Subject: Three-person submersible with a working arm

We are a small firm that builds diving craft to order for research groups and expedition yachts. We want a new crewed submersible with a manipulator arm, and expect to build four a year, each for a different owner. It carries a pilot and two passengers to 1,000 m in sea water. All three must see ahead, down and straight up. Every owner adds instruments of his own, so we must be able to trim each craft afresh.

A dive lasts 8 hours, half of it under way at 2 knots. Our chargers and spares are for 288 V DC, and we want 22 kW of thruster power installed. Class rules ask for 96 hours of reserve life support for all three.

The arm must lift 25 kg in water at 1.6 m from its base, and grip standard 19 mm T-handles. The craft must stay neutral after picking up such a load.

If power fails or the craft is caught, the people inside must be able to bring it up by hand, and to leave the arm behind. One person must be able to open and close the way in, from inside or outside. People also board afloat, so the rim of the entrance must stand at least 600 mm above calm water.

The ship's hangar takes 5.5 m of length, 3.5 m of width and 2.8 m of height. Its crane lifts 10 t at two points, by 12 t bow shackles with 35 mm pins.

We have a general metal shop that cuts, folds, welds, turns and mills. Round us are foundries, forges, plastics and rubber moulders, printing bureaus, finishers, a glazing specialist, and suppliers of hydraulics and subsea electrics.

The designer's answer:

**A hull that everyone can see out of**

At 1,000 m the sea presses with 1,025 × 9.81 × 1,000 = 10.1 MPa, or 101 bar. A steel sphere with windows would carry that, but three people can't each look ahead, down and up through windows. I choose a clear acrylic sphere of two bonded hemispheres, 2,100 mm outside and 1,766 inside. Its 167 mm wall carries 10.1 × 1,050² / (2 × 966.5 × 167) = 34 MPa, about a third of what acrylic bears briefly in compression. The glazing maker forms, machines and polishes it. The passengers sit side by side, with the pilot behind them and 80 mm higher.

The sphere shrinks. With a modulus of 3 GPa, 34 MPa in two directions shortens it by 0.7%, so the hatch and the penetrator plate, 1,234 mm apart, close by 8 to 9 mm. Bolting both to the chassis would force the hull. I bolt it at the hatch seat only, rest it on a rubber pad, and steady the penetrator plate with two pinned tie rods that can swing 17 mm.

**The way in**

A hatch on the crown would have a high sill and need nothing round it, but its metal would sit where the passengers look up. I lean the hatch 58° aft, with a 550 mm bore. The sill is then too low to open afloat, so a moulded trunk and a steel well keep the sea off it. Two DN 80 non-return scuppers drain them without power. This costs height: the trunk's cover reaches 2.50 m.

The lid seals at 336 mm radius, so the sea presses it down with π × 0.336² × 10.1 = 3.6 MN. It is a 50 mm aluminium dome on a metal seat. A casting would need a pattern and a search for pores; at four a year I mill lid and seat from sawn stock and grind the lid's spheres and the seat's cone. Three rollers under half-degree ramps dog the lid. They and the shaft ask 19 N m, which is 106 N at the rim of a 360 mm handwheel, inside or out. A torsion spring balances most of the lid.

Everything in the cabin must pass that bore, so floor, benches, dais and consoles are separate folded or cut aluminium pieces.

**Floating, diving and trim**

Two 20 mm steel side frames, laser-cut and welded to cross frames, carry hull, pontoons and rack. Plate suits four craft a year: most holes come with the outline.

Each pontoon is three shells: two ballast tanks and one stern shell poured full of foam. The shells are rotomoulded polypropylene with a 10 mm wall. Laminate would be stiffer, but each shell would be laid up by hand. Rotomoulding asks for an even wall and round edges, and each shell comes out shut, to be opened in a jig. Steel outriggers stiffen the fore tanks from inside.

For each owner's instruments, 20 kg lead ingots hang on studs in the fore tanks, 17 a side, and can be taken out or put back through a manhole. A hard tank of about 185 litres does the fine work. With three aboard the craft should be neutral at the surface with it a quarter full, so about 45 kg can be pumped out. At 1,000 m that is too little: the hull's shrinking costs 3 × 0.7% × 4.85 m³ × 1,025 = 104 kg, denser water returns some 35, and the load adds 25. Three ingots must come out, so that the tank starts just over half full. The pump gives 130 bar against the sea's 101.

**Thrust and energy**

Separate thrusters for heave and sway would make six, at 3.7 kW each. I use four of 5.5 kW: two fore and aft, 2.2 m apart, for surge and yaw, and two canted at 45° for heave and sway. At 26 N m and 2,000 rpm each gives 5.4 kW. On 48 V one would draw 115 A; on 288 V it draws 19 A.

With 5.5 m² of front and a drag factor of 0.8, 2 knots takes 2.4 kN, or about 10 kW at 25% efficiency, since propellers this small must push hard. The main pair has 11. Four hours of that, six lamps, the cabin and two hours of arm work come to about 59 kWh. Two pods of six 48 V, 100 Ah modules hold 57.6 kWh, just short of that. A pod's 25 mm aluminium wall carries 10.1 × 508 / (2 × 24.8) = 103 MPa. Ducts are sintered nylon, which needs no tool; propellers are milled aluminium.

**The arm**

On the centreline the arm would stand in both passengers' view, so its base sits on a shelf inside the starboard bow. An electric arm would need an oil-filled motor and reducer at each joint; 10 kg at the wrist alone would add 113 N m at the shoulder. Hydraulic cylinders on short levers need no gears, and pilot-operated checks hold the load.

The links are 562 and 590 mm, and the fingertips reach 1.80 m from the slew axis. A 32 mm bore at 160 bar pushes 12.9 kN.

- Shoulder, arm level: load and arm ask about 750 N m in air. The lever is 102 mm, which gives 1,310.
- Shoulder, at the top of its travel: the lever falls to 35 mm and gives 450 N m. The load asks 260, and the arm 100 to 140 more.
- Elbow, straight: about 420 N m are needed in air, and 39 mm gives 505. A 25 mm bore would give 308 and fail.
- Wrist: 160 N m are needed, and at least 370 given.
- Slew: there is no weight to lift on an even keel. At its weakest it gives 250 N m, against some 70 when the craft lies 5° over.
- Roll and jaw run at 100 bar: 50 N m from an orbital motor, and a 2 kN pull on the fingers.

Stalled cylinders bend the 25 mm anchor pins at an estimated 230 to 260 MPa, where 316 would yield. The pins are 17-4PH, turned and ground. The aluminium cheeks set 0.4 mm of end play at shoulder, elbow and wrist, so they are cut from 16 mm plate and faced to 15 ± 0.05. Barrels are honed after welding, which would distort a finished bore. Twelve hoses feed the arm; ten of them go on past the base in a loose bight, which pays out for slew and shoulder.

**Getting home without power**

A hand valve in the cabin blows the ballast. A 400 bar hand pump has two lines. One pulls the pin of a 257 kg steel weight. Its side measures 924 mm corner to corner, so it can drop one end first through the 935 mm rack; skewed sideways as well, its longest diagonal of 938 mm could just touch. It must be cut to 850 mm long: √(850² + 230² + 160²) = 895 mm passes whichever way it turns, for 13 kg less weight. The other cuts the arm's hoses at 221 bar and frees its two clamps at 301, both at full depth.

**Building and servicing**

The chassis is welded and painted, the tested hull lowered in, and the cabin furnished through the hatch. Lid, pontoons, trunk, rack, thrusters and finally the bench-built arm follow, then hoses and cables. Pods and gas cylinders draw out aft.

**Check against the brief**

- Three people: met. View: met for the passengers, who look down past their knees, though the arm takes some of the starboard one's view. Missed for the pilot: he sits under the hatch frame's upper edge and over the dais, so he must lean forward to see straight up, and sees little below him. His seat can't move forward between the passengers' backs, so its own back must stand upright instead of leaning 12° aft. That brings eyes 750 mm above the seat 750 × tan 12° = 160 mm forward, which should clear the frame and the hatch's retaining ring; to be tried with pilots of several sizes. For his view down, would the buyer accept a camera and screen?
- 1,000 m: not shown for the hull, whose creep, fatigue and cone edges must be reckoned by ASME PVHO-1. The pods hold, with 103 MPa in the wall and about 140 in the caps against a yield of 240. Hull, pods and bottles are to be pressure tested.
- 8 hours, 2 knots: missed by a tenth on paper; to be tested at sea, since drag is an estimate. Each pod holds 28.8 kWh and feeds its own side, but the starboard one also drives the arm and must give (59 + 2 h × 2.2 kW) / 2 = 31.7. The four stern lamps must burn only when the craft backs, which saves each pod 2 × 0.2 kW × 8 h = 3.2 kWh, and the starboard air conditioner must draw its 0.2 kW × 8 h = 1.6 kWh from the port pod: that leaves about 26.9 to starboard and 25.7 to port. The first is 93% of a new pod: the maker must state what cold, aged modules give, or ones that hold more in the same size be fitted, since the pods are full.
- 288 V, 22 kW: met.
- 96 hours: two oxygen cylinders hold 13,600 litres, and three people at 30 l/h use 8,640. At that rate they breathe out about 13.5 kg of carbon dioxide, and the two lockers' 15 kg of lithium hydroxide can bind 13.8 kg at the very best, so it lasts only if they rest. Another 7.5 kg must be stowed in sealed bags under the two benches, since a third locker won't fit there: 13.5 kg is then 65% of the best that 22.5 kg can bind. To be tested. The main oxygen cylinder can run empty at depth: its maker must confirm that it bears 101 bar from outside, or a steel one replace it.
- 25 kg at 1.6 m: met by calculation; the top of the shoulder's travel has the least to spare.
- T-handle: met; the fingers have a 19 mm seat.
- Neutral with the load: missed by about 50 kg at 1,000 m until three ingots come out. Fresh trim: not shown, since the 0.9 t of excess weight reckoned below is more than the 680 kg of lead. Weight and displacement must be summed before release, then tested at the trim trial.
- Surfacing and leaving the arm by hand: 400 bar covers the 301 needed, and the shortened weight gives 212 kg of lift against about 95 lost to hull and load; to be tested.
- Entrance worked by one person: met by calculation, with 106 N at the wheel and about 80 at the lid.
- Rim 600 mm above water: estimated at 720, or 680 with two people on the stern, if the craft is neutral when dived; to be tested.
- Hangar: met, at about 4.8 m with the arm folded, 3.15 m over the rub rails and 2.50 m.
- 10 t crane: to be tested on the scale. I design to 8.0 t, but a rough tally of groups comes nearer 8.9, before the crew. Eyes, gussets and chassis must be reckoned anew for the crane's full 10 t. The eyes take the 35 mm pins.

Some weak spots stay open, and the buyer must be asked about the first two. Afloat the craft trims about 5° by the stern with its pontoon decks awash, and the canted thrusters work only when dived. A nearly level pull on a fore cleat stays elastic only to about 5 kN, so the cleat must be marked with that and a tow goes to the lifting eyes. The largest plates must have their edges dressed by hand.

**Open points**

The model that follows doesn't have these changes yet:

- Holding up its release: drop weight, lithium hydroxide, oxygen cylinders, battery capacity, hull strength, weight and trim, lifting strength, pilot's view.
- Can follow: lamp switching, the starboard air conditioner's feed, the fore cleats' marking.

design.py (build123d, millimetres) builds the pieces and their assembly, and ends with product, the parts list, where each made piece names the folder of its shop programs. Its other words: bodies: what moves as one, the first standing still; joins: how the copies of a body hold; joints: a tree, each at 0 in the pose drawn; stops: copies that meet at the end of a range; loops: pins that close a linkage; followers: pushed along until they touch; springs: their two ends; cables: drawn only; order: each copy with the way it comes from, and how far; show: about six seconds of the product at work; yearly: how many are made in a year; spec: the ratings, loads, sizes and flows of such a product; drives: what moves each axis; tools: tool points with their payload; balances: it walks, flies, swims or balances; tolerances: datums, sizes and fits that matter, by piece. Part 1 of 6:

FILE: design.py
"""Three-seat acrylic submersible with a six-function hydraulic arm. The bow points to -y, port is +x."""
import functools
import math
from contextlib import contextmanager

from build123d import *


# ---------------------------------------------------------------- sizes: pressure hull
HULL_R, CABIN_R, HULL_Z = 1050, 883, 1070
HULL_GAP = 20  # between the acrylic and all that stands round it
HATCH_LEAN, PENETRATOR_LEAN = 58, 130  # degrees aft of upright
VALVE_PLATE_WAY = (32, 10)  # degrees off the stern and below level: one at each elbow of the pilot
HATCH_CONE, PENETRATOR_CONE = 22, 7.5  # half angles, apex at the hull's centre
GASKET_FREE, GASKET_T = 3.5, 3  # as moulded and as squeezed
SHEET_GASKET, SHEET_GASKET_T = 2.5, 2  # as cut and as squeezed
HATCH_BORE, SEAT_Z, SEAT_R = 550, (800, 1015), 390
LID_R, LID_T, LID_EDGE, LID_SEAL_R = 355, 95, 6, 336  # the lid's rim
DISH_R, DISH_MOUTH, DISH_T, DISH_BLEND, LID_BOSS = 420, 318, 50, 10, (144, 191)  # its dome, and the flats under and on its crown
DOG_RING_R, DOG_RING_Z, DOG_RING_T, DOG_TURN, DOG_WAY, DOG_SHAFT_D = 320, 995, 10, 60, (26, 26), 30
DOG_R, DOG_T, DOG_RAMP, WHEEL_D, WHEEL_T = 294, 20, (12, 0.5, 299), 360, 12  # the ramp's start from locked, its slope and its outer radius
ROLLER_D, ROLLER_W, ROLLER_STUD, DOG_TIP = 22, 12, (10, 23), 281  # track roller KR 22, ISO 7063
HATCH_PIN, HATCH_ARM_Y, HATCH_ARM_H, HATCH_OPEN = (415, 1100), 175, 55, 85
PENETRATOR_Z, PAD_T = (862, 1060), 6
SEAL_WIDTH, SEAL_DEPTH, LID_CORD, POD_CORD = 1.2, 0.8, 5, 4  # O-ring grooves in cords, ISO 3601-2
LEAD_IN = (1, 3)  # width and length of the cone that takes an O-ring into a bore, ISO 3601-2

# ---------------------------------------------------------------- sizes: pontoons, aft decks and hood
WALL, EDGE_R = 10, 19
INBOARD, HALF_BEAM, BEAM_Y, SIDE_R = 735, 1535, 200, 28000
CROWN, CROWN_R, SHEER_R = (850, 700, 1000), 1550, 14000  # the deck's highest point, its radius across and along
KEEL, ROCKER_R = (300, 60), 12700
BOW, STERN, END_R, END_RAKE = (850, -1648, 800), (850, 2530, 800), 1500, 9
TANKS = {"fore": (None, 130), "mid": (150, 1135), "aft": (1145, None)}  # three shells a side, parted under the aft decks
WEIGHT_TOP, WEIGHT_LEAN, WEIGHT_T, WEIGHT_COUNT = (762, -1270, 807), 6.5, 20, 5
LAMP_AT, BEZEL, BEZEL_FLANGE = (270, 484), (272, 172, 80), (20, 16)  # outboard of the stem and down it; the flange's width and thickness
BEZEL_GASKET, BEZEL_GASKET_T = 5, 3.8  # at its middle, as moulded and as squeezed
RAIL_Z, RAIL_H, RAIL_W = 245, 50, 40
RAILS = {"fore": (-1390, 105), "mid": (175, 1110), "aft": (1170, 2000)}
WING_TOP, WING_SLOPE, WING_UNDER, UNDER_SLOPE = (0, 200, 1460), 5, (0, 300, 1040), 9
WING_Y, WING_BEAM, WING_SIDE_R = (60, 2440), (1420, 1600), 5300
NOTCH_AT, NOTCH_R, NOTCH_LEAN = (1230, 1430, 1470), 205, 25
HOOD_TOP, HOOD_LEAN, HOOD_R, HOOD_FLARE = (0, 1230, 2210), 13, 530, 22
HOOD_MOUTH_R, MOUTH_FLARE, TAIL_FLARE = 430, 15, 33
TRUNK_SEAL, TRUNK_SEAL_T, HOOD_DRAIN_D = 10, 8, 40  # the seal as cut and as squeezed
COVER_R, COVER_RIM, COVER_KNUCKLE, COVER_H, COVER_T, COVER_SEAL_T, COVER_OPEN = 522, 45, 15, 275, 3, 6, 115
COVER_VENT_D, LATCH_AT, LATCH_D, LATCH_TUBE, LATCH_Z = 40, (346, 412), 12.5, (20, 3.5), (-340, 10)
POST_AT, POST_D, POST_PIN_Z, GRIP = (330, -535), 44, 22, (30, 90, 60)
TREAD_W, TREAD_T = 50, 1.5
FORE_TREADS = [(845, -1570, -740), (960, -1330, -560), (1075, -1540, -260), (1190, -1510, 110), (1300, -1260, 110), (1405, -1270, 110)]  # x, from y, to y
WING_TREADS = [(1085, 270, 330), (1205, 290, 330), (960, 830, 330), (1085, 830, 330), (1205, 830, 330), (1300, 1040, 120),
               (830, 1540, 540), (950, 1700, 540), (1060, 1680, 660), (1170, 1700, 540), (1280, 1700, 540)]  # x, from y, length
CLEAT_D, VENT_D, PLUG_D, FLOOD_D, FLOOD_X = 114, 80, 92, 140, 1000  # a flood port passes an arm
CLEAT_R, VENT_R, CLEAT_THREAD, VENT_THREAD, FLAT_DEPTH = 80, 56, 110, 76, 3  # the flanges lie on moulded flats
DECK_CLEAT, DECK_VENTS = (1310, -1375), {"fore": (960, -1420), "mid": (880, 800)}
END_VENT = (1170, 875)  # lets the air out of the fore tank's high end into the gap behind it, and the foam into the aft tank
INGOT, INGOT_COUNTS, CLAMP_T = (100, 360, 50), (9, 8), 12  # trim lead, in two stacks a side
MANHOLE_AT, MANHOLE = (1110, -1050), (600, 460)  # in the fore tank's floor, under the whole of the lead
WING_CLEAT, WING_PLUG, WING_VENTS, BEACON_AT, CAMERA_AT = (870, 2320), (860, 2165), [(1170, 720), (1220, 2315)], (860, 860), (-1150, 770)

# ---------------------------------------------------------------- sizes: chassis and stern rack
FRAME_T, CROSS_T = 20, 15
EDGE_BREAK = 0.3  # on cut edges that a hand meets
FRAME_X = INBOARD - FRAME_T
BOW_BEAM_Y, RACK_Y = -600, (1400, 2350)
SHORT_BAR, LONG_BAR, BAR_T = 160, 480, 20  # bolt spacing of the nut bars inside the tanks
TANK_BOLTS = {"fore": [(-1170, 230, SHORT_BAR), (-930, 200, SHORT_BAR), (-400, 160, SHORT_BAR)],
              "mid": [(450, 150, SHORT_BAR), (1020, 220, LONG_BAR)],
              "aft": [(1520, 250, LONG_BAR), (2050, 300, LONG_BAR)],
              "wing": [(880, 1230, SHORT_BAR), (1850, 1360, SHORT_BAR), (2320, 1423, SHORT_BAR)]}  # y, lower z, spacing
LEAD_STACKS = TANK_BOLTS["fore"][:2]
OUTRIGGERS, CLEAT_KNEE = {"bow": TANK_BOLTS["fore"][0], "waist": TANK_BOLTS["fore"][2]}, TANK_BOLTS["wing"][2]
OUTRIGGER_X, OUTRIGGER_OFFSET, OUTRIGGER_T, KNEE_PORT_D = INBOARD + WALL + BAR_T, 60, 12, 165  # the web's root, beside its foot's bolts
SHOE, SHOE_T, SHOE_FOLD, SHOE_RISE, SHOE_LAP = (330, 150, 100), 8, 96, 18, 130  # leg, pad and height; its middle lies above the rub rail's
STAYS, CLEAT_BOSS = {"fore": 375, "wing": 115}, (40, 72)  # from the boss under the cleat to the stay's eye
WEIGHT_BOLTS = [(-1500, -570), (-1380, -570)]  # y, and the lower bolt's place down the weights' face
LIFT_EYE, EYE_D, HORN_R, EYE_CHEEK = (660, 1665), 37, 60, (90, 10)  # the hole takes the 35 mm pin of a 12 t bow shackle, EN 13889
SKID_Y, SKID_L, SKID_BOLTS, SKID_Z, SOLE_T = 750, 2300, [-1000, -330, 330, 1000], 65, 25
WELL_X, WELL_Y, WELL_Z, WELL_T, WELL_FLOOR_T, LEDGE_T = 450, 1880, 1205, 4, 6, 8  # half width, aft end and underside of the well behind the hatch
TIE_X, TIE_L, TIE_EYE, TIE_HOLE, TIE_PIN = 170, 115, (42, 21), 16.2, (-100, 30)  # the hull's tie rods, and their pins' place on the penetrator frame
TIE_SPACER = 8
RIB_GAP = TIE_EYE[1] + 2 * TIE_SPACER
POD_D, POD_WALL, POD_L, CAP_T, CAP_SPIGOT = 508, 25, 1150, 60, 11
PODS, HARD_TANK = [(-410, 330), (410, 330)], (0, 740)
MODULE, MODULE_COUNT, MASTER_Y = (320, 184), 6, -85
FLASK_D, FLASK_L, FLASK_END = 229, 1150, 2420
AIR_FLASKS, OXYGEN_FLASKS = [(-425, 755), (425, 755), (-565, 1010), (565, 1010)], [(-280, 1065), (280, 1065)]
BOTTLES, BOTTLE_L, BOTTLE_WALL, BOTTLE_CAP_T = [(-470, 1400), (470, 1400)], 440, 15, 30
DROP, DROP_Y, DROP_Z, DROP_PLAY = (160, 895, 230), (RACK_Y[0] + RACK_Y[1] - CROSS_T) / 2, 45, 1  # its diagonal is 11 less than the room between the rack frames
DROP_PIN_D, DROP_PIN_Z, DROP_BEAM, DROP_CLEVIS = 20, DROP_Z + DROP[2] + 36, (12, 70), 26
LADDER_X, LADDER_Z, LADDER_OUT, LADDER_D, RUNGS = 135, (130, 1540), 170, 32, range(280, 1500, 280)
SERVICE_HOLES = {"fore": (-1060, 215), "mid": (960, 330), "wing": (1200, 1270)}  # air, vent and lamp lines enter the tanks here
TRUNK_AT, BOW_TRUNK_AT, RELEASE_HOSE_AT = (660, 820), (665, 240), (110, 200)  # cable ways through the cross frames

# ---------------------------------------------------------------- sizes: thrusters
MOTOR_D, MOTOR_L, STATOR, ROTOR_D, STATOR_Z = 146, 190, (125, 77, 110), 76, -160
DUCT_D, DUCT_BORE, DUCT_Z, PROP_D, PROP_PITCH, BLADES, HUB_D, ROOT_FILLET = 338, 296, (-30, 110), 290, 165, 4, 72, 5
COLLAR_Z, COLLAR_W, COLLAR_ROWS = -130, 50, (108, 168)
MAIN_AT = (1100, 2250, 1135)

# ---------------------------------------------------------------- sizes: cabin
KEEL_X, KEEL_T, SOLE_Z, BENCH_Z, PLANK_T, RISER = 140, 10, 330, 600, 12, (40, 80, 380)
SEAT, SEAT_RAKE, CUSHION, SEAT_T, PAN_T = (380, 380, 460), 12, (380, 370, 70), 6, 4
CONSOLE = (150, 300, 220)

# ---------------------------------------------------------------- sizes: arm
SLEW_AT, SHOULDER_AT = (-460, -1620), (84, 738)
UPPER_L, FORE_L, TOOL_DROP = 562, 590, 18
SLEW_POSE, SHOULDER_POSE, ELBOW_POSE, WRIST_POSE, ROLL_POSE = -35, 58, -130.5, 42, -20
UPPER_GAP, FORE_GAP, CHEEK_T, TRUSS_T, TRUSS_W = 88, 46, 15, 4, 14
UPPER_NODES = dict(shoulder=(0, 0), elbow=(UPPER_L, 0), lift=(378, 36), tie=(356, -78), back=(189, 22), heel=(183, -124))
FORE_NODES = dict(elbow=(0, 0), wrist=(FORE_L, 0), crest=(88, 60), lever=(102, 0), rod=(88, -17), throat=(110, -26), tilt=(293, 2), tie=(349, -50), low=(470, -25), high=(478, 13))
PIN_D, PIN_END_D, BASE_END_D, BUSH_D, EYE_BUSH_D, PLAY = 20, 12, 14, 26, 29, 0.06
ANCHOR_D, CLOSING = 25, 0.03  # the cylinders' pins across the wide links; a bush closes as it is pressed in
PIN_R, BUSH_BORE = (PIN_D - PLAY) / 2, PIN_D + CLOSING
CHEEK_BAND = 0.05  # the cheeks' thickness sets the 0.4 of end play at shoulder, elbow and wrist, so both faces are milled
BASE_Z, BASE_T = 602, 15  # top of the lower base plate
BASE_GAP = UPPER_GAP + 2 * CHEEK_T
KNUCKLE_T, SLEW_LEVER, SLEW_EAR, SLEW_ANCHOR = 45, 72, -120, (-72, 314)
YOKE_PIN, WRIST_PIN = (58, -87), (-5, -72)
BORE, ROD_D, BARREL_D, EYE_W, DEAD_L = 32, 16, 42, 20, 122  # 160 bar cylinders
STROKES = {"long": 178, "short": 130}
WELD_Z, FLOOR_Z, PISTON_L, GLAND_L, EYE_L = 19, 28, 22, 32, 36
WRIST_W, WRIST_PLATE_T, ROLL_Z, SPINDLE_D = 70, 6, (205, 345), 44
PALM_Z, PALM_T, JAW_T, JAW_PIVOTS, JAW_LINK, JAW_SHUT, PULL_LINK, JAW_STROKE, JAW_TIP = 350, 24, 40, [(418, 56), (438, 80)], 58, 52, 70, 57, 560

STEEL, STAINLESS, ALU, SHEET_ALU, ACETAL, BRONZE = "structural steel S355", "stainless steel 316", "aluminium 6061-T6", "aluminium 5052-H32", "acetal (POM)", "phosphor bronze"
PIN_STEEL = "stainless steel 17-4PH"  # bar that is sold aged to H1150
SHELL = ("PP", "#f4c60a plastic")  # an impact copolymer, coloured through and stabilised against the sun; it takes up no water
YELLOW, BLACK, ANODISED, BRIGHT, PLASTIC, RUBBER = "#f4c60a paint", "#14161a paint", "#191b20 anodised aluminium", "stainless steel", "#15161a plastic", "black rubber"
X, Y, Z = Vector(1, 0, 0), Vector(0, 1, 0), Vector(0, 0, 1)
ON_BASE, FROM_TOP = (Align.CENTER, Align.CENTER, Align.MIN), (Align.CENTER, Align.CENTER, Align.MAX)
SIDES = {1: "Port", -1: "Starboard"}


# ---------------------------------------------------------------- drawing aids
def polar(r, angle, about=(0, 0)):
    return about[0] + r * math.cos(math.radians(angle)), about[1] + r * math.sin(math.radians(angle))


def tan(angle):
    return math.tan(math.radians(angle))


def circle_of(r, count, start=0):
    return [polar(r, start + 360 * k / count) for k in range(count)]


def corners(x, y):
    return [(a * x, b * y) for a in (-1, 1) for b in (-1, 1)]


def ears(span, about=(0, 0), angle=0):
    return [polar(way * span / 2, angle, about) for way in (-1, 1)]


def frame(origin, z, x=None):
    """A place with its z along z, and its x as near to x as it can be."""
    z = Vector(z).normalized()
    x = Vector(x) if x is not None else (X if abs(z.X) < 0.9 else Y)
    return Plane(Vector(origin), x - z * x.dot(z), z).location


def spot(place, *point):
    return (place * Pos(*point)).position


def way_of(place, way=Z):
    return spot(place, *way) - place.position


def crossing(place, way, other):
    """How far it is from a place, along one of its own ways, to the plane of another."""
    return (other.position - place.position).dot(way_of(other)) / way_of(place, way).dot(way_of(other))


def sided(point, side):
    x, y, z = point
    return Vector(side * x, y, z)


def outline(points, place=Location()):
    """A face through points (x, y). (x, y, r) rounds that corner; (x, y, "arc") is the middle of an arc."""
    path = []
    for k, p in enumerate(points):
        here = Vector(p[0], p[1])
        if len(p) == 2 or p[2] == "arc":
            path.append((here, len(p) == 3))
            continue
        a, b = ((Vector(q[0], q[1]) - here).normalized() for q in (points[k - 1], points[(k + 1) % len(points)]))
        half = math.acos(a.dot(b)) / 2
        path += [(here + a * (p[2] / math.tan(half)), False), (here + (a + b).normalized() * (p[2] / math.sin(half) - p[2]), True), (here + b * (p[2] / math.tan(half)), False)]
    edges = []
    for k, (here, middle) in enumerate(path):
        after, bends = path[(k + 1) % len(path)]
        if middle:
            edges.append(Edge.make_three_point_arc(path[k - 1][0], here, after))
        elif not bends and (after - here).length > 1e-6:
            edges.append(Edge.make_line(here, after))
    face = Face(Wire(edges))
    return (face if face.normal_at().Z > 0 else -face).moved(place)


def oblong(x0, y0, x1, y1, r=0, place=Location()):
    return outline([(x, y, r) if r else (x, y) for x, y in ((x0, y0), (x1, y0), (x1, y1), (x0, y1))], place)


def belt(circles, place=Location()):
    """The face that a belt encloses, laid anticlockwise round circles (x, y, r)."""
    normals = [math.degrees(math.atan2(b[1] - a[1], b[0] - a[0]) - math.acos((a[2] - b[2]) / math.dist(a[:2], b[:2]))) for a, b in zip(circles, circles[1:] + circles[:1])]
    points = []
    for k, c in enumerate(circles):
        start, sweep = normals[k - 1], (normals[k] - normals[k - 1]) % 360
        points += [polar(c[2], start, c), (*polar(c[2], start + sweep / 2, c), "arc"), polar(c[2], start + sweep, c)]
    return outline(points, place)


def slab(face, thickness, mode=Mode.ADD):
    extrude(face, thickness, mode=mode)


def window(face, depth):
    extrude(face, depth, mode=Mode.SUBTRACT)


def turned(profile, mode=Mode.ADD, place=Location()):
    """Revolves a profile of (radius, z) about z."""
    revolve(outline(profile, place * Plane.XZ.location), Axis(place.position, way_of(place)), mode=mode)


def holes(d, points, place, depth):
    """Holes at points of a face (a place, or a height), going in against its z."""
    place = place if isinstance(place, Location) else Pos(0, 0, place)
    with Locations(*[place * Pos(*p) for p in points]):
        Cylinder(d / 2, depth, align=FROM_TOP, mode=Mode.SUBTRACT)


def blind_holes(d, points, place, depth):
    """The same, ending in the drill's point."""
    for p in points:
        turned([(0, 0), (d / 2, 0), (d / 2, -depth), (0, -depth - 0.3 * d)], Mode.SUBTRACT, place * Pos(*p))


def break_edges(plate, opening=100):
    """Breaks a plate's outline on both faces, and its openings from that size up."""
    wires = [wire for face in plate.faces().filter_by(Plane.XY) for wire in face.wires() if wire.length > math.pi * opening]
    chamfer([edge for wire in wires for edge in wire.edges()], EDGE_BREAK)


def bosses(d, points, place, height):
    place = place if isinstance(place, Location) else Pos(0, 0, place)
    with Locations(*[place * Pos(*p) for p in points]):
        Cylinder(d / 2, height, align=ON_BASE)


def block(x0, x1, y0, y1, z0, z1, place=Location()):
    return Solid.make_box(x1 - x0, y1 - y0, z1 - z0, Plane((x0, y0, z0))).moved(place)


def thread(d, pitch, z0, z1, male=True, at=(0, 0)):
    return {"male": male, "d": d, "pitch": pitch, "from": [*at, z0], "to": [*at, z1]}


MIDDLE = [(0, 0)]
pieces, makers = {}, {}


def register(name, maker, **entry):
    pieces[name], makers[name] = entry, functools.cache(maker)
    makers[name].piece = name
    return makers[name]


def made(material, finish, **more):
    """Lists make_side_frame() as the made piece "Side frame"."""
    return lambda maker: register(maker.__name__[5:].replace("_", " ").capitalize(), maker, folder=maker.__name__[5:], material=material, finish=finish, **more)


def bought(what, finish, **more):
    return lambda maker: register(maker.__name__[5:].replace("_", " ").capitalize(), maker, bought=what, finish=finish, **more)


# ---------------------------------------------------------------- places that pieces share
CENTRE = Vector(0, 0, HULL_Z)
HATCH = frame(CENTRE, (0, *polar(1, 90 - HATCH_LEAN)), -Z)
PENETRATOR = frame(CENTRE, (0, *polar(1, 90 - PENETRATOR_LEAN)), -Z)
VALVE_PLATES = {side: frame(CENTRE, (*polar(1, 90 - side * VALVE_PLATE_WAY[0]), -tan(VALVE_PLATE_WAY[1])), -Z) for side in SIDES}
HULL_CONES = [PENETRATOR, *VALVE_PLATES.values()]
HOOD = Pos(HOOD_TOP) * Rot(-HOOD_LEAN, 0, 0)
WING_DECK, WING_BELLY = Pos(WING_TOP) * Rot(WING_SLOPE, 0, 0), Pos(WING_UNDER) * Rot(UNDER_SLOPE, 0, 0)
HINGE = HATCH * frame((HATCH_PIN[0], 0, HATCH_PIN[1]), -Y, X)
PIN_WAY = tuple(HINGE.position)[1:]  # the hatch pin goes in through side frame and well
HATCH_FRAME_Z = SEAT_Z[1] + SHEET_GASKET_T + CROSS_T
BULKHEAD = HATCH * Pos(0, 0, HATCH_FRAME_Z)
HOOD_SEAT, HOOD_FACE = (place * Pos(0, 0, TRUNK_SEAL_T) for place in (WING_DECK, BULKHEAD))
HOOD_SCREWS, HOOD_DRAINS = [polar(672, a, (0, 1005)) for a in range(0, 181, 20)] + ears(1344, (0, 870)), ears(1350, (0, 790))
ARCH_SCREWS = [polar(690, a, (165, 0)) for a in range(108, 253, 18)]
SHOE_SCREWS, LAP_BOLTS = [(y, 0) for y in (50, 90, 130)], corners(45, 30)
POST_SCREWS, BEACON_SCREWS = ears(44, (5, 0)), ears(96)
BEZEL_SCREWS = [p for x in (35, 100) for p in corners(x, (BEZEL[1] - BEZEL_FLANGE[0]) / 2)] + corners((BEZEL[0] - BEZEL_FLANGE[0]) / 2, 28)


def lengthwise(x):
    """Where a plate stands that is drawn in (y, z)."""
    return frame((x, 0, 0), X, Y)


def crosswise(y):
    """Where a plate stands that is drawn in (x, z); it grows toward the bow."""
    return frame((0, y, 0), -Y, X)


def weight_face(side):
    """The leaning face that the bow weights lie on: x runs aft, z to port."""
    return frame((side * WEIGHT_TOP[0], 0, WEIGHT_TOP[2]), (1, 0, side * tan(WEIGHT_LEAN)), Y)


def weight_edge(z):
    """The y of the weights' aft edge at a height."""
    return WEIGHT_TOP[1] - (WEIGHT_TOP[2] - z) * tan(WEIGHT_LEAN)


def post_seat(side):
    """Where a hinge post's axis meets the trunk's flank, in the trunk's own frame; x runs up the flank."""
    at = Vector(side * POST_AT[0], POST_AT[1])
    return frame(at - Z * ((at.length - HOOD_R) / tan(HOOD_FLARE)), at.normalized() + Z * tan(HOOD_FLARE), Z)


def lamp_place(side):
    angle = math.degrees(math.asin(LAMP_AT[0] / END_R))
    place = Pos(BOW) * Rot(END_RAKE, 0, 0) * frame((*polar(END_R, angle - 90, (0, END_R)), -LAMP_AT[1]), (*polar(1, angle - 90), 0))
    return frame(sided(place.position, side), sided(way_of(place), side), sided(way_of(place, X), side))


def round_lamp(x, y):
    """A place on the curved bow, from the lamp's place."""
    return Pos(0, y, -END_R) * Rot(0, math.degrees(math.asin(x / END_R)), 0) * Pos(0, 0, END_R)


def on_deck(x, y, side=1):
    across = math.asin((x - CROWN[0]) / CROWN_R)
    reach = SHEER_R - CROWN_R * (1 - math.cos(across))
    along = math.asin((y - CROWN[1]) / reach)
    return frame((side * x, y, CROWN[2] - SHEER_R + reach * math.cos(along)), (side * math.sin(across), math.cos(across) * math.sin(along), math.cos(across) * math.cos(along)), Y)


def on_slope(plane, x, y, side=1):
    normal = way_of(plane)
    return frame((side * x, y, plane.position.Z - (y - plane.position.Y) * normal.Y / normal.Z), normal, Y)


def on_side(y, out=0, side=1):
    """A place on the pontoon's outer side, at the rub rail's height."""
    normal = Vector(*polar(1, math.degrees(math.asin((y - BEAM_Y) / SIDE_R))))
    return frame(sided(Vector(HALF_BEAM - SIDE_R, BEAM_Y, RAIL_Z) + normal * (SIDE_R + out), side), sided(normal, side), Z)


def cleat_seat(tank, side=1):
    return on_slope(WING_DECK, *WING_CLEAT, side) if tank == "wing" else on_deck(*DECK_CLEAT, side) * Pos(0, 0, -FLAT_DEPTH) * Rot(0, 0, -30)


def stay_eye(tank, side=1):
    return spot(cleat_seat(tank, side), 0, 0, SHEET_GASKET_T - CLEAT_BOSS[1] - STAYS[tank])


STAY_OFFSET = (TIE_EYE[1] + OUTRIGGER_T) / 2


def outrigger_line(station):
    """The root of a port outrigger's aft face at the rub rail's height, its way and its reach to the outer wall. The one in the bow runs past the stay's eye."""
    def line(y, skew):
        way = Vector(*polar(1, skew))
        root = Vector(OUTRIGGER_X, y - OUTRIGGER_OFFSET, RAIL_Z) + (Z.cross(way) - way * tan(skew)) * (OUTRIGGER_T / 2)
        out = root - Vector(HALF_BEAM - SIDE_R, BEAM_Y, RAIL_Z)
        return root, way, math.sqrt(out.dot(way) ** 2 + (SIDE_R - WALL) ** 2 - out.dot(out)) - out.dot(way)

    bow, y = OUTRIGGERS["bow"][0], OUTRIGGERS[station][0]
    dx, dy, _ = stay_eye("fore") - Vector(OUTRIGGER_X, bow - OUTRIGGER_OFFSET)
    return line(y, math.degrees(math.atan2(dy, dx) + math.asin(STAY_OFFSET / math.hypot(dx, dy)) + (y - bow) / SIDE_R))


def shoe_seat(station, side=1):
    """Where an outrigger meets the outer wall: x runs aft along the wall, z outboard."""
    root, way, reach = outrigger_line(station)
    return frame(*(sided(v, side) for v in (root + way * reach, way.rotate(Axis.Z, SHOE_FOLD - 90), way.rotate(Axis.Z, SHOE_FOLD))))


def rail_screws(tank, out, side=1):
    """The places of a rub rail's tapping screws, which are parallel. In the bow the outrigger's bolts stand for the first."""
    start, end = RAILS[tank]
    return [frame(on_side(y, 0, side).position, way_of(on_side((start + end) / 2, 0, side)), Y) * Pos(0, 0, out) for y in (start + 90, (start + end) / 2, end - 90)[tank == "fore":]]


def keel_z(y):
    return KEEL[1] + ROCKER_R - math.sqrt(ROCKER_R ** 2 - (y - KEEL[0]) ** 2)


def flood_ports(tank):
    return [y for y, z, spacing in TANK_BOLTS[tank] if (y, z, spacing) not in LEAD_STACKS]


def manhole_place(side):
    return frame((side * MANHOLE_AT[0], MANHOLE_AT[1], keel_z(MANHOLE_AT[1])), (0, MANHOLE_AT[1] - KEEL[0], -ROCKER_R))


def manhole():
    return oblong(-MANHOLE[0] / 2, -MANHOLE[1] / 2, MANHOLE[0] / 2, MANHOLE[1] / 2, 50)


# ---------------------------------------------------------------- the skin
def hull_room(wall=0):
    """The ball that the fairings keep clear of."""
    return Solid.make_sphere(HULL_R + HULL_GAP + wall, angle1=-90).moved(frame(CENTRE, -Y + Z * 0.3, -Z))


def hollow(form, room, radius):
    """Takes a room out of a form, and rounds its rim."""
    add(room, mode=Mode.SUBTRACT)
    cut = [face for face in form.faces() if all(room.shell().distance_to(edge @ 0.5) < 0.05 for edge in face.edges())]
    fillet([edge for face in cut for edge in face.edges() if sum(edge in other.edges() for other in cut) == 1], radius)


@functools.cache
def pontoon_form(wall):
    """The port pontoon from bow to stern; with a wall, the room inside it."""
    with BuildPart() as form:
        hub = (CROWN[0], CROWN[2] - CROWN_R)
        inner, outer = (math.degrees(math.acos((x - CROWN[0]) / (CROWN_R - wall))) for x in (INBOARD + wall, HALF_BEAM + 50))
        deck = [polar(CROWN_R - wall, outer, hub), (*polar(CROWN_R - wall, 80, hub), "arc"), polar(CROWN_R - wall, inner, hub)]
        sheer = Axis((0, CROWN[1], CROWN[2] - SHEER_R), X)
        revolve(outline([(deck[2][0], -100), (deck[0][0], -100), *deck], crosswise(CROWN[1])).rotate(sheer, -9), sheer, 21)
        add(Solid.make_cylinder(SIDE_R - wall, 2000, Plane((HALF_BEAM - SIDE_R, BEAM_Y, -500), -X, Z)), mode=Mode.INTERSECT)
        add(Solid.make_cylinder(ROCKER_R - wall, 2000, Plane((0, KEEL[0], KEEL[1] + ROCKER_R), Z, X)), mode=Mode.INTERSECT)
        for outboard, high, radius in ((True, True, 105), (True, False, 45), (False, True, 45), (False, False, 45)):
            fillet([e for e in form.edges() if e.length > 3000 and ((e @ 0.5).X > 1000) == outboard and ((e @ 0.5).Z > 500) == high], radius - wall)
        for tip, way in ((BOW, -1), (STERN, 1)):
            rake = Pos(tip) * Rot(-way * END_RAKE, 0, 0) * Pos(0, 0, -1500)
            nose = [polar(END_R - wall, way * a, (0, -way * END_R)) for a in range(50, 111, 5)]
            beyond = Wire.make_polygon([nose[-1], (nose[-1][0], way * 1500), (nose[0][0], way * 1500), nose[0]], close=False)
            extrude(Face(Wire([Edge.make_spline([Vector(p) for p in nose]), *beyond.edges()])).moved(rake), 3000, way_of(rake), mode=Mode.SUBTRACT)
            fillet(form.faces().sort_by(Axis((0, 0, 0), Y * way))[-1].edges(), 30 - wall)
        hollow(form, hull_room(wall), 35 - wall)
        hollow(form, weight_recess(wall), EDGE_R - wall)
    return form.part


def weight_recess(wall=0):
    """The leaning seat of the bow weights, which runs out behind them in a ramp."""
    foot, head = (spot(weight_face(1), weight_edge(z) + 5, z - WEIGHT_TOP[2], 0) for z in (0, 1100))
    ramp, radius = 55, 25 + wall
    corner = radius * tan(ramp / 2)
    return Solid.extrude(outline([(wall, corner, radius), (wall - 400, corner + 400 / tan(ramp)), (-400, -700), (wall, -700)], frame(foot, head - foot, way_of(weight_face(1)))), head - foot)


@functools.cache
def tank_skin(tank, wall=0):
    """One tank's share of the pontoon."""
    (start, end), whole = TANKS[tank], pontoon_form(wall)
    with BuildPart() as form:
        add(whole)
        if start:
            hollow(form, block(0, 2000, -3000, start + wall, -500, 1500), EDGE_R - wall)
        if end:
            hollow(form, block(0, 2000, end - wall, 3000, -500, 1500), EDGE_R - wall)
        for r, at in [(VENT_R, DECK_VENTS.get(tank))] * (tank in DECK_VENTS) + [(CLEAT_R, DECK_CLEAT)] * (tank == "fore"):
            rim = r + 10 + wall * tan(15)
            turned([(0, 0), (rim, 0), (rim + 10 / tan(30), 10), (0, 10)], Mode.SUBTRACT, on_deck(*at) * Pos(0, 0, -FLAT_DEPTH - wall))
    return form.part


def bolt_pairs(tank):
    return [(y, z + k * step) for y, z, step in TANK_BOLTS[tank] for k in (0, 1)]


def weight_holes():
    return [(y, z + k * LONG_BAR) for y, z in WEIGHT_BOLTS for k in (0, 1)]


@functools.cache
def port_tank(tank):
    """Fore and mid are main ballast tanks, open below and vented through the deck. The aft one is stood on its stern and poured full of buoyancy foam."""
    skin, room = tank_skin(tank), tank_skin(tank, WALL)
    with BuildPart() as shell:
        add(skin)
        add(room, mode=Mode.SUBTRACT)
        holes(18, bolt_pairs(tank), lengthwise(INBOARD + WALL + 1), WALL + 2)
        for y in flood_ports(tank):
            holes(FLOOD_D, [(FLOOD_X, y)], keel_z(y) + 35, 60)
        if tank in DECK_VENTS:
            holes(30, [SERVICE_HOLES[tank]], lengthwise(INBOARD + WALL + 1), WALL + 2)
            holes(VENT_D, MIDDLE, on_deck(*DECK_VENTS[tank]) * Pos(0, 0, 1), WALL + 6)
        for place in rail_screws(tank, 1):
            holes(5, MIDDLE, place, WALL + 3)
        if tank == "aft":
            holes(VENT_D, [END_VENT], crosswise(TANKS[tank][0] - 1), WALL + 2)
        if tank == "fore":
            holes(CLEAT_D, MIDDLE, on_deck(*DECK_CLEAT) * Pos(0, 0, 1), WALL + 6)
            holes(18, weight_holes(), weight_face(1) * Pos(0, 0, WALL + 1), WALL + 2)
            window(lamp_opening(BEZEL_FLANGE[0] - 1).moved(lamp_place(1) * Pos(0, 0, -40)), 60)
            for at in BEZEL_SCREWS:
                holes(7, MIDDLE, lamp_place(1) * round_lamp(*at) * Pos(0, 0, 1), WALL + 2)
            for station in OUTRIGGERS:
                holes(13, SHOE_SCREWS, shoe_seat(station) * Pos(0, 0, WALL + 1), WALL + 2)
            holes(VENT_D, [END_VENT], crosswise(TANKS[tank][1] - WALL - 1), WALL + 2)
            window(manhole().moved(manhole_place(1) * Pos(0, 0, -20)), 30)
    return shell.part


def lamp_opening(inset=0):
    x, y = BEZEL[0] / 2 - inset, BEZEL[1] / 2 - inset
    return oblong(-x, -y, x, y, 36 - inset)


def mirrored(shape):
    with BuildPart() as other:
        add(shape)
        mirror(about=Plane.YZ, mode=Mode.REPLACE)
    return other.part


@made(*SHELL)
def make_port_fore_tank():
    with BuildPart() as tank:
        add(port_tank("fore"))
        holes(5, ears(60, CAMERA_AT), lengthwise(INBOARD + WALL + 1), WALL + 2)
    return tank.part


@made(*SHELL)
def make_port_mid_tank():
    return port_tank("mid")


@made(*SHELL)
def make_port_aft_tank():
    return port_tank("aft")


@made(*SHELL)
def make_starboard_fore_tank():
    return mirrored(port_tank("fore"))


@made(*SHELL)
def make_starboard_mid_tank():
    return mirrored(port_tank("mid"))


@made(*SHELL)
def make_starboard_aft_tank():
    return mirrored(port_tank("aft"))


# With three people aboard and the hard tank a quarter full, the foam in the sterns and the lead in the bows make the craft neutral, and level within 2 degrees.
# Afloat, with the fore tanks two thirds blown, it trims 5 degrees by the stern: the main propellers' axes lie 280 under water, and the rim of the
# watertight trunk stands 720 above it, 680 with two people on the stern. The pontoons' decks are awash; people board by the aft decks.
FOAM = "syntactic buoyancy compound for 1000 m: epoxy resin and hollow spheres, 0.385 kg/l, poured in place"


@bought(FOAM + " to port", "#e8e2d0 plastic", material="resin", grams=266000)
def make_port_buoyancy():
    steps = {edge: math.ceil(math.sqrt(edge.length) / 4) for edge in tank_skin("aft", WALL + 1).edges()}
    with BuildPart() as core:  # it takes the shape of the aft tank's inside
        ConvexPolyhedron(sorted({tuple(round(v, 1) for v in edge @ (k / n)) for edge, n in steps.items() for k in range(n + 1)}))
        for y, z, spacing in TANK_BOLTS["aft"]:
            window(oblong(y - 36, z - 25, y + 36, z + spacing + 25, 0, lengthwise(INBOARD)), WALL + BAR_T)
        holes(18, bolt_pairs("aft"), lengthwise(INBOARD + 40), 40)
        for place in rail_screws("aft", 0):
            holes(8, MIDDLE, place, 22)
    return core.part


@bought(FOAM + " to starboard", "#e8e2d0 plastic", material="resin", grams=266000)
def make_starboard_buoyancy():
    return mirrored(make_port_buoyancy())


@functools.cache
def wing_skin(wall=0):
    """The raised port aft deck, with its thruster notch."""
    with BuildPart() as form:
        add(block(INBOARD + wall, 1600, WING_Y[0] + wall, WING_Y[1] - wall, 900, 1800))
        add(Solid.make_cylinder(WING_SIDE_R - wall, 2000, Plane((WING_BEAM[0] - WING_SIDE_R, WING_BEAM[1], 0), -X, Z)), mode=Mode.INTERSECT)
        split(bisect_by=Plane(WING_DECK).offset(-wall), keep=Keep.BOTTOM)
        split(bisect_by=Plane(WING_BELLY).offset(wall), keep=Keep.TOP)
        for outboard, radius in ((True, 60), (False, 40)):
            fillet([e for e in form.edges() if e.length > 2000 and ((e @ 0.5).X > 1000) == outboard], radius - wall)
        ends = form.faces().sort_by(Axis.Y)
        fillet(ends[0].edges() + ends[-1].edges(), 34 - wall)
        r, notch = NOTCH_R + wall, Pos(NOTCH_AT) * Rot(0, -NOTCH_LEAN, 0) * Pos(0, 0, -600)
        mouth = [polar(r, 93), (-r, 0, "arc"), polar(r, -93), polar(700, -3, polar(r, -93)), polar(700, 3, polar(r, 93))]
        hollow(form, Solid.extrude(outline(mouth, notch), way_of(notch) * 1200), 25 - wall)
        hollow(form, hull_room(wall), 22 - wall)
    return form.part


def knee_port(side=1):
    """The last flood port lets the cleat's knee in, and is square to the deck."""
    return frame(on_slope(WING_BELLY, FLOOD_X, CLEAT_KNEE[0], side).position, -way_of(WING_DECK), Y) * Pos(0, 0, WALL)


@functools.cache
def aft_deck():
    """Its own z = 0 is its sloping top."""
    skin, room = wing_skin(), wing_skin(WALL)
    with BuildPart() as deck:
        add(skin)
        add(room, mode=Mode.SUBTRACT)
        holes(18, bolt_pairs("wing"), lengthwise(INBOARD + WALL + 1), WALL + 2)
        holes(30, [SERVICE_HOLES["wing"]], lengthwise(INBOARD + WALL + 1), WALL + 2)
        for y in flood_ports("wing")[:-1]:
            holes(FLOOD_D, MIDDLE, on_slope(WING_BELLY, FLOOD_X, y) * Pos(0, 0, WALL + 1), WALL + 2)
        holes(KNEE_PORT_D, MIDDLE, knee_port(), 3 * WALL)
        for d, at in [(CLEAT_D, WING_CLEAT), (PLUG_D, WING_PLUG), *((VENT_D, at) for at in WING_VENTS)]:
            holes(d, MIDDLE, on_slope(WING_DECK, *at) * Pos(0, 0, 1), WALL + 2)
    return deck.part.moved(WING_DECK.inverse())


@made(*SHELL)
def make_port_aft_deck():
    with BuildPart() as deck:
        add(aft_deck())
        for d, points in ((5, BEACON_SCREWS), (10, MIDDLE)):
            holes(d, points, WING_DECK.inverse() * on_slope(WING_DECK, *BEACON_AT) * Pos(0, 0, 1), WALL + 2)
    return deck.part


@made(*SHELL)
def make_starboard_aft_deck():
    return mirrored(aft_deck())


def hood_cone(r, flare, offset):
    """A cone that flares more toward the stern, where the hatch swings open."""
    sections = []
    for depth in (-20, 1000):
        front, tail = (r + depth * tan(angle) + offset / math.cos(math.radians(angle)) for angle in (flare, TAIL_FLARE))
        sections.append(Wire([Edge.make_bezier(*(Vector(x * front, y * length, -depth) for x, y in quarter), weights=[1, math.sqrt(0.5), 1]) for length, quarter in (
            (tail, [(1, 0), (1, 1), (0, 1)]), (tail, [(0, 1), (-1, 1), (-1, 0)]), (front, [(-1, 0), (-1, -1), (0, -1)]), (front, [(0, -1), (1, -1), (1, 0)]))]))
    return Solid.make_loft(sections, ruled=True)


@functools.cache
def hood_skin(wall=0):
    """The hatch trunk: a double-walled cone, sealed to ledge and hatch frame, that keeps the sea from the open hatch. Its top is z = 0."""
    with BuildPart() as form:
        add(hood_cone(HOOD_R, HOOD_FLARE, -wall))
        add(hood_cone(HOOD_MOUTH_R, MOUTH_FLARE, wall), mode=Mode.SUBTRACT)
        hollow(form, block(-1000, 1000, -1000, 1000, -wall, 100), EDGE_R - wall)
        for seat in (HOOD_SEAT, HOOD_FACE):
            split(bisect_by=Plane(HOOD.inverse() * seat).offset(wall), keep=Keep.TOP)
        seats = form.faces().filter_by(GeomType.PLANE).sort_by(Axis.Z)[:2]
        fillet(seats.edges().filter_by(GeomType.LINE, reverse=True), EDGE_R - wall)
    return form.part


@made(*SHELL)
def make_hatch_trunk():
    skin, room, back = hood_skin(), hood_skin(WALL), HOOD.inverse()
    with BuildPart() as trunk:
        add(skin)
        add(room, mode=Mode.SUBTRACT)
        holes(5, HOOD_SCREWS, back * HOOD_SEAT * Pos(0, 0, WALL + 1), WALL + 2)
        holes(5, ARCH_SCREWS, back * HOOD_FACE * Pos(0, 0, WALL + 1), WALL + 2)
        holes(HOOD_DRAIN_D, HOOD_DRAINS, back * HOOD_SEAT * Pos(0, 0, WALL + 1), WALL + 2)  # the room between the walls floods and drains outside the well
        holes(16, circle_of(HOOD_MOUTH_R + 37, 2), 1, WALL + 2)
        holes(LATCH_TUBE[0] - 0.1, [LATCH_AT], 0, -LATCH_Z[0])
        for side in SIDES:
            holes(5, POST_SCREWS, post_seat(side) * Pos(0, 0, 1), WALL + 2)
    return trunk.part


def zones(r, start, end, count, about=(0, 0)):
    """The meridian of a dome, in zones of latitude."""
    points = [polar(r, start + (end - start) * k / (2 * count), about) for k in range(2 * count + 1)]
    return [(*p, "arc") if k % 2 else p for k, p in enumerate(points)]


def cover_profile():
    """The cover's inside: the dome's radius, its centre's height and the angle at which the rim begins."""
    foot = COVER_R - COVER_RIM
    radius = (foot ** 2 + COVER_H ** 2) / (2 * COVER_H) - COVER_KNUCKLE
    return radius, COVER_H - radius, math.degrees(math.acos((radius - COVER_H + COVER_KNUCKLE) / (radius + COVER_KNUCKLE)))


@made(SHEET_ALU, "#08090d paint")
def make_trunk_cover():
    radius, centre, rim = cover_profile()
    knuckle = polar(radius + COVER_KNUCKLE, 90 - rim, (0, centre))
    lip, start = (math.degrees(math.acos((COVER_VENT_D / 2 + out) / radius)) for out in (0, EDGE_BREAK))
    sides = [[*zones(radius + t, start, 90 - rim, 10, (0, centre)),
              (*polar(COVER_KNUCKLE - t, 270 - rim / 2, knuckle), "arc"), (knuckle[0], t), (COVER_R - EDGE_BREAK, t)] for t in (0, COVER_T)]
    land = (EDGE_BREAK, COVER_T - EDGE_BREAK)
    edge, vent = [(COVER_R, t) for t in land], [polar(radius + t, lip, (0, centre)) for t in land[::-1]]
    with BuildPart() as cover:
        revolve(outline(sides[0] + edge + sides[1][::-1] + vent, Plane.XZ.location), Axis.Z, clean=False)
    return cover.part


@made(ALU, YELLOW)
def make_cover_grip():
    with BuildPart() as grip:
        Box(*GRIP, align=ON_BASE)
    return grip.part


def hemisphere(opening):
    """Half the hull, with a cone of that half angle open at its pole."""
    outer, inner = (zones(r, 0, 90 - opening, 16) for r in (HULL_R, CABIN_R))
    return outline(outer + inner[::-1], Plane.XZ.location)


HULL_GLASS = "acrylic pressure hull hemisphere 2100 x 167, formed, machined and polished by the glazing maker, "


@bought(HULL_GLASS + "with hatch cone and three small ones", "clear", material="acrylic")
def make_hatch_hemisphere():
    with BuildPart() as half:
        revolve(hemisphere(HATCH_CONE), Axis.Z, clean=False)
        cone = Solid.make_loft([Wire.make_circle(z * tan(PENETRATOR_CONE), Plane.XY.offset(z)) for z in (800, 950, 1100)])
        for place in HULL_CONES:
            add(cone.moved(HATCH.inverse() * place), mode=Mode.SUBTRACT, clean=False)
    return half.part


@bought(HULL_GLASS + "plain", "clear", material="acrylic")
def make_bow_hemisphere():
    with BuildPart() as half:
        revolve(hemisphere(0), Axis.Z, clean=False)
    return half.part


def tread_arc(number, side=1):
    """A fore tread lies on the deck as an arc: its place, radius and half angle."""
    x, start, end = FORE_TREADS[number - 1]
    a, b = (on_deck(x, y, side).position for y in (start, end))
    normal = way_of(on_deck(x, (start + end) / 2, side))
    radius = (SHEER_R - CROWN_R) / math.cos(math.asin((x - CROWN[0]) / CROWN_R)) + CROWN_R
    half = math.asin((b - a).length / 2 / radius)
    return frame((a + b) / 2 + normal * (radius * (1 - math.cos(half))), normal, b - a), radius, math.degrees(half)


def fore_tread(number):
    _, radius, half = tread_arc(number)
    with BuildPart() as tread:
        add(Solid.make_cylinder(radius + TREAD_T, 2 * TREAD_W, Plane((0, -TREAD_W, -radius), -Z, Y)))
        add(Solid.make_cylinder(radius, 2 * TREAD_W, Plane((0, -TREAD_W, -radius), -Z, Y)), mode=Mode.SUBTRACT)
        with BuildSketch():
            SlotOverall(2 * polar(radius, half)[1], TREAD_W)
        extrude(amount=100, both=True, mode=Mode.INTERSECT)
    return tread.part


def flat_tread(length):
    with BuildPart() as tread:
        with BuildSketch():
            SlotOverall(length, TREAD_W)
        extrude(amount=TREAD_T)
    return tread.part


TREAD = ("PP", "#2b2c24 plastic")  # embossed non-slip sheet, hot-air welded to the deck


@made(*TREAD, flexible=True)
def make_fore_tread_1():
    return fore_tread(1)


@made(*TREAD, flexible=True)
def make_fore_tread_2():
    return fore_tread(2)


@made(*TREAD, flexible=True)
def make_fore_tread_3():
    return fore_tread(3)


@made(*TREAD, flexible=True)
def make_fore_tread_4():
    return fore_tread(4)


@made(*TREAD, flexible=True)
def make_fore_tread_5():
    return fore_tread(5)


@made(*TREAD, flexible=True)
def make_fore_tread_6():
    return fore_tread(6)


@made(*TREAD, flexible=True)
def make_aft_tread_120():
    return flat_tread(120)


@made(*TREAD, flexible=True)
def make_aft_tread_330():
    return flat_tread(330)


@made(*TREAD, flexible=True)
def make_aft_tread_540():
    return flat_tread(540)


@made(*TREAD, flexible=True)
def make_aft_tread_660():
    return flat_tread(660)

# ---------------------------------------------------------------- what the pontoons carry
def rub_rail(tank):
    start, end = RAILS[tank]
    flat = lambda y, out: tuple(on_side(y, out).position)[:2]
    with BuildPart() as rail:
        slab(outline([flat(end, 0), (*flat((start + end) / 2, 0), "arc"), flat(start, 0), flat(start, 20), flat(start + 20, RAIL_W),
                      (*flat((start + end) / 2, RAIL_W), "arc"), flat(end - 20, RAIL_W), flat(end, 20)]), RAIL_H)
        for place in rail_screws(tank, RAIL_W + 1):
            face = Pos(0, 0, RAIL_H / 2 - RAIL_Z) * place
            holes(7, MIDDLE, face, RAIL_W + 3)
            holes(16, MIDDLE, face, 21)
        for station in OUTRIGGERS if tank == "fore" else ():
            face = Pos(0, 0, RAIL_H / 2 - RAIL_Z) * shoe_seat(station) * Pos(0, 0, WALL + RAIL_W + 1)
            holes(13, SHOE_SCREWS, face, RAIL_W + 3)
            holes(20, SHOE_SCREWS, face, 21)
    return rail.part


@made("HDPE", PLASTIC)
def make_fore_rub_rail():
    return rub_rail("fore")


@made("HDPE", PLASTIC)
def make_mid_rub_rail():
    return rub_rail("mid")


@made("HDPE", PLASTIC)
def make_aft_rub_rail():
    return rub_rail("aft")


@made("mild steel S235", "#8d9dab paint")
def make_bow_weight():
    """One leaf of the trim weights that fill the inner corner of each bow."""
    with BuildPart() as leaf:
        slab(outline([(-1642, -8, 30), (-1542, -622, 45), (weight_edge(160), -650, 12), (weight_edge(845), 38, 12)]), WEIGHT_T)
        holes(20, weight_holes(), WEIGHT_T, WEIGHT_T)
    return leaf.part


@bought("lead ballast ingot 20 kg with two bolt holes", "#6b6f75 paint", grams=20000)
def make_ingot():
    with BuildPart() as ingot:
        slab(oblong(-INGOT[0] / 2, -INGOT[0] / 2, INGOT[1] - INGOT[0] / 2, INGOT[0] / 2, 15), INGOT[2])
        holes(18, [(0, 0), (SHORT_BAR, 0)], INGOT[2], INGOT[2])
    return ingot.part


@made(STAINLESS, BRIGHT)
def make_ingot_clamp():
    """It spreads the studs' 30 kN to 2 MPa, under which the lead doesn't creep."""
    with BuildPart() as bar:
        slab(belt([(0, 0, 40), (SHORT_BAR, 0, 40)]), CLAMP_T)
        holes(18, [(0, 0), (SHORT_BAR, 0)], CLAMP_T, CLAMP_T)
    return bar.part


STUD_L = max(INGOT_COUNTS) * INGOT[2] + 110


@bought(f"stud bolt DIN 976 M16 x {STUD_L}, A4", BRIGHT, material=STAINLESS, threads=[thread(16, 2, 0, STUD_L)])
def make_stud():
    with BuildPart() as stud:
        Cylinder(8, STUD_L, align=ON_BASE)
    return stud.part


LAMP_SPAN, BEZEL_FLOOR, BEZEL_Z = 180, 14, BEZEL_FLANGE[1] - BEZEL[2]


@made(ALU, ANODISED)
def make_lamp_bezel():
    with BuildPart() as bezel:
        slab(lamp_opening(BEZEL_FLANGE[0]), BEZEL[2])
        slab(lamp_opening().moved(Pos(0, 0, -BEZEL_Z)), BEZEL_FLANGE[1])
        window(lamp_opening(25).moved(Pos(0, 0, BEZEL_FLOOR)), BEZEL[2])
        for at in BEZEL_SCREWS:  # all its screw holes are blind, so the tank stays airtight
            hole = Pos(0, 0, -BEZEL_Z - BEZEL_GASKET_T) * round_lamp(*at)
            holes(6, MIDDLE, hole * Pos(0, 0, crossing(hole, Z, Pos(0, 0, 13 - BEZEL_Z))), 14)
        holes(6, ears(LAMP_SPAN), BEZEL_FLOOR, 11)
        holes(10, MIDDLE, BEZEL_FLOOR, BEZEL_FLOOR)  # the lead is potted in
    return bezel.part


def bow_cylinder():
    return Solid.make_cylinder(END_R, 400, Plane((0, -200, -END_R), -Z, Y))


@made("rubber EPDM", RUBBER)
def make_bezel_gasket():
    """Of 40 Shore A, curved to the bow and flat to the bezel. Twelve screws squeeze it 24% at the middle and 11% at the ends."""
    with BuildPart() as gasket:
        slab((lamp_opening() - lamp_opening(BEZEL_FLANGE[0] - 1)).moved(Pos(0, 0, BEZEL_GASKET - 15)), 15)
        add(bow_cylinder(), mode=Mode.SUBTRACT)
        holes(8, BEZEL_SCREWS, BEZEL_GASKET, 15)
    return gasket.part


@bought("large washer ISO 7093 M6, A4", BRIGHT, material=STAINLESS)
def make_large_washer():
    return ring(18, *WASHERS[6][1:])


FOOT_T = 5


def foot(span, width, hole):
    """The two-eared foot of a bought unit."""
    slab(oblong(-span / 2 - 1.5 * hole, -width / 2, span / 2 + 1.5 * hole, width / 2, min(width / 3, 8)), FOOT_T)
    holes(hole, ears(span), FOOT_T, FOOT_T)


def cased(length, width, height, span, hole):
    with BuildPart() as unit:
        foot(span, width * 0.6, hole)
        slab(oblong(-length / 2, -width / 2, length / 2, width / 2, min(length, width) / 10), height)
    return unit.part


def canned(d, height, span, hole):
    with BuildPart() as unit:
        foot(span, d * 0.5, hole)
        turned([(0, 0), (d / 2, 0), (d / 2, height - d / 12), (d * 5 / 12, height), (0, height)])
    return unit.part


@bought("subsea LED flood lamp 20000 lm, 288 V 200 W, switched by CAN, 1000 m", "#6f86a0 paint", grams=1900)
def make_flood_lamp():
    with BuildPart() as lamp:
        add(cased(148, 102, 54, LAMP_SPAN, 6.6))
        with Locations((0, 0, 54)), GridLocations(15, 15, 9, 6):
            Box(11, 11, 2, align=ON_BASE)
    return lamp.part


CLEAT_BAR = frame((0, 0, -20), X)


def threaded_shank(d, hole, length):
    """The outline of a deck fitting under its flange: a thread of pitch 2, its relief and a pilot for the hole."""
    r, pilot = d / 2, hole / 2 - 0.3
    return [(r - 1, -length), (r, 1 - length), (r, -11), (r - 1.5, -11), (r - 1.5, -7), (pilot, -7), (pilot, 0)]


@made(STAINLESS, BRIGHT, threads=[thread(CLEAT_THREAD, 2, -11, -48)])
def make_cleat_cup():
    r, low = CLEAT_BOSS[0] / 2, -CLEAT_BOSS[1]
    with BuildPart() as cup:
        turned([(0, low), (r - 1, low), (r, low + 1), (r, -48), *threaded_shank(CLEAT_THREAD, CLEAT_D, 48), (CLEAT_R, 0), (CLEAT_R, 3), (CLEAT_R - 3, 6), (56, 6), (46, -4), (46, -42), (0, -42)])
        holes(16, MIDDLE, CLEAT_BAR * Pos(0, 0, CLEAT_D / 2), CLEAT_D)
        holes(16, MIDDLE, low + 24, 24)  # takes the stay
    return cup.part


@made(STAINLESS, BRIGHT)
def make_cleat_bar():
    return plain_pin(16.04, CLEAT_THREAD - 4)


@made(STAINLESS, BRIGHT, threads=[thread(48, 2, 5, -24, False), thread(VENT_THREAD, 2, -11, -24)])
def make_vent_flange():
    with BuildPart() as flange:
        turned([(24, -24), *threaded_shank(VENT_THREAD, VENT_D, 24), (VENT_R, 0), (VENT_R, 2), (VENT_R - 3, 5), (24, 5)])
    return flange.part


def ring_nut(outer, d):
    """It clamps the shell from inside on a second gasket, and takes a pin spanner."""
    return ring(outer, d, WALL, 5, ears((outer + d) / 2))


@made(BRONZE, "bronze", threads=[thread(CLEAT_THREAD, 2, 0, WALL, False)])
def make_cleat_nut():
    return ring_nut(FLOOD_D - 4, CLEAT_THREAD)


@made(BRONZE, "bronze", threads=[thread(VENT_THREAD, 2, 0, WALL, False)])
def make_vent_nut():
    return ring_nut(2 * VENT_R, VENT_THREAD)


@made("rubber EPDM", RUBBER)
def make_cleat_gasket():
    return ring(2 * CLEAT_R, CLEAT_D, SHEET_GASKET)


@made("rubber EPDM", RUBBER)
def make_vent_gasket():
    return ring(2 * VENT_R, VENT_D, SHEET_GASKET)


@bought(f"expanding rubber inspection plug for a {PLUG_D} mm hole", RUBBER, material="rubber EPDM")
def make_deck_plug():
    with BuildPart() as plug:
        turned([(0, -2 * WALL), (PLUG_D / 2 + 0.4, -2 * WALL), (PLUG_D / 2 + 0.4, 0), (60, 0), (60, 2), (57, 4), (0, 4)])
    return plug.part


@bought("ballast vent valve M48x2, air piloted, spring to close", BRIGHT, grams=1100, threads=[thread(48, 2, 0, 26)])
def make_vent_valve():
    with BuildPart() as valve:
        turned([(0, -80), (20, -80), (20, -45), (30, -45), (30, 0), (24, 0), (24, 26), (19, 26), (19, 18), (0, 22)])
    return valve.part


@bought("subsea video camera on a bracket, 24 V 12 W, 1000 m", ANODISED, grams=5200)
def make_bow_camera():
    with BuildPart() as camera:
        foot(60, 40, 7)
        add(block(-18, 18, 0, 130, 0, 22))
        turned([(0, -110), (50, -110), (62, -90), (62, 130), (68, 135), (68, 180), (56, 180), (52, 165), (0, 172)], place=frame((0, 178, 30), -X))
    return camera.part


@bought("acoustic tracking beacon with strobe and VHF whip, own battery, on a sealed foot", "#e2521c paint", grams=6500)
def make_beacon():
    with BuildPart() as beacon:
        foot(96, 70, 7)
        turned([(0, 0), (36, 0), (36, 90), (55, 110), (55, 250), (66, 255), (66, 330), (30, 350), (30, 400), (5, 410), (3, 560), (0, 560)])
    return beacon.part


@bought("underwater telephone transducer 8 and 27 kHz, 1000 m", RUBBER, grams=1200)
def make_transducer():
    return canned(70, 80, 96, 6.6)


# ---------------------------------------------------------------- chassis, MIG welded
FRAME_TOP, TRANSDUCER_AT = WING_DECK * Pos(0, 0, -LEDGE_T), (300, 1850)
STERN_PLATE_SCREWS = [on_slope(WING_DECK, INBOARD - FRAME_T / 2, y, side) for side in SIDES for y in (2020, 2340)]
COMPENSATOR_AT, BAND_SPAN = (-745, 270), 190
COMPENSATOR_BANDS = ears(250, COMPENSATOR_AT, 90)
ARCH, LEDGE_ARCH = [(-40, FRAME_X), (-580, 0, "arc"), (-40, -FRAME_X)], [(FRAME_X, 1150), (0, 1710, "arc"), (-FRAME_X, 1150)]  # the trunk's outline on hatch frame and ledge


@made(STEEL, BLACK)
def make_side_frame():
    top = lambda y: (y, on_slope(FRAME_TOP, 0, y).position.Z)
    hollow, bulkhead = lambda angle: polar(800, angle, (0, HULL_Z)), lambda x: tuple(spot(BULKHEAD, x, 0, 0))[1:]
    with BuildPart() as plate:
        slab(outline([(weight_edge(500) + 6, 500, 15), (weight_edge(150) + 6, 150, 15), (-680, 85), (-610, SOLE_T), (2360, SOLE_T, 20), top(2360), bulkhead(crossing(BULKHEAD, X, FRAME_TOP)),
                      bulkhead(ARCH[0][0]), polar(HORN_R, 70, LIFT_EYE), (*polar(HORN_R, 110, LIFT_EYE), "arc"), polar(HORN_R, 155, LIFT_EYE), hollow(44), (*hollow(-45), "arc"), hollow(-130)]), FRAME_T)
        for y0, z0, y1, z1 in ((1585, 150, 1985, 1260), (880, 770, 1325, 1130), (2110, 150, 2285, 1040), (1110, 150, 1325, 690), (1270, 1335, 1780, 1465), (1920, 1335, 2130, 1545)):
            window(oblong(y0, z0, y1, z1, 60), FRAME_T)
        holes(20, [p for tank in TANK_BOLTS for p in bolt_pairs(tank)], FRAME_T, FRAME_T)
        holes(30, [*SERVICE_HOLES.values(), PIN_WAY], FRAME_T, FRAME_T)
        holes(EYE_D, [LIFT_EYE], FRAME_T, FRAME_T)
        holes(12, [(SKID_Y + y, SKID_Z) for y in SKID_BOLTS], FRAME_T, FRAME_T)
        holes(8, [p for at in COMPENSATOR_BANDS for p in ears(BAND_SPAN, at)], FRAME_T, FRAME_T)
        for screw in STERN_PLATE_SCREWS[:2]:
            holes(8, MIDDLE, lengthwise(FRAME_X).inverse() * screw, 30)
        break_edges(plate)
    return plate.part


@made(STEEL, BLACK)
def make_eye_cheek():
    return ring(EYE_CHEEK[0], EYE_D, EYE_CHEEK[1])


EYE_GUSSET, EYE_GUSSET_Z = 210, LIFT_EYE[1] - EYE_CHEEK[0] / 2 - 15  # its sides and its middle plane


@made(STEEL, BLACK)
def make_eye_gusset():
    """At twice the craft's weight each 2.2 m leg of the sling pulls its eye inboard with 28 kN. The gusset takes that to the hatch frame, and the horn bends at 150 MPa."""
    with BuildPart() as gusset:
        slab(outline([(0, 0), (EYE_GUSSET, 0), (EYE_GUSSET, 10), (10, EYE_GUSSET), (0, EYE_GUSSET)]), CROSS_T)
        for z in (0, CROSS_T):  # bevelled from both faces to the hatch frame's lean
            window(outline([(0, z), (0, CROSS_T / 2), (CROSS_T / 2 / tan(HATCH_LEAN), z)], lengthwise(0)), EYE_GUSSET)
    return gusset.part


SHACKLE_JAW, SHACKLE_BAR, SHACKLE_PIN = 52, 32, 35
SHACKLE_W = SHACKLE_JAW + 2 * SHACKLE_BAR
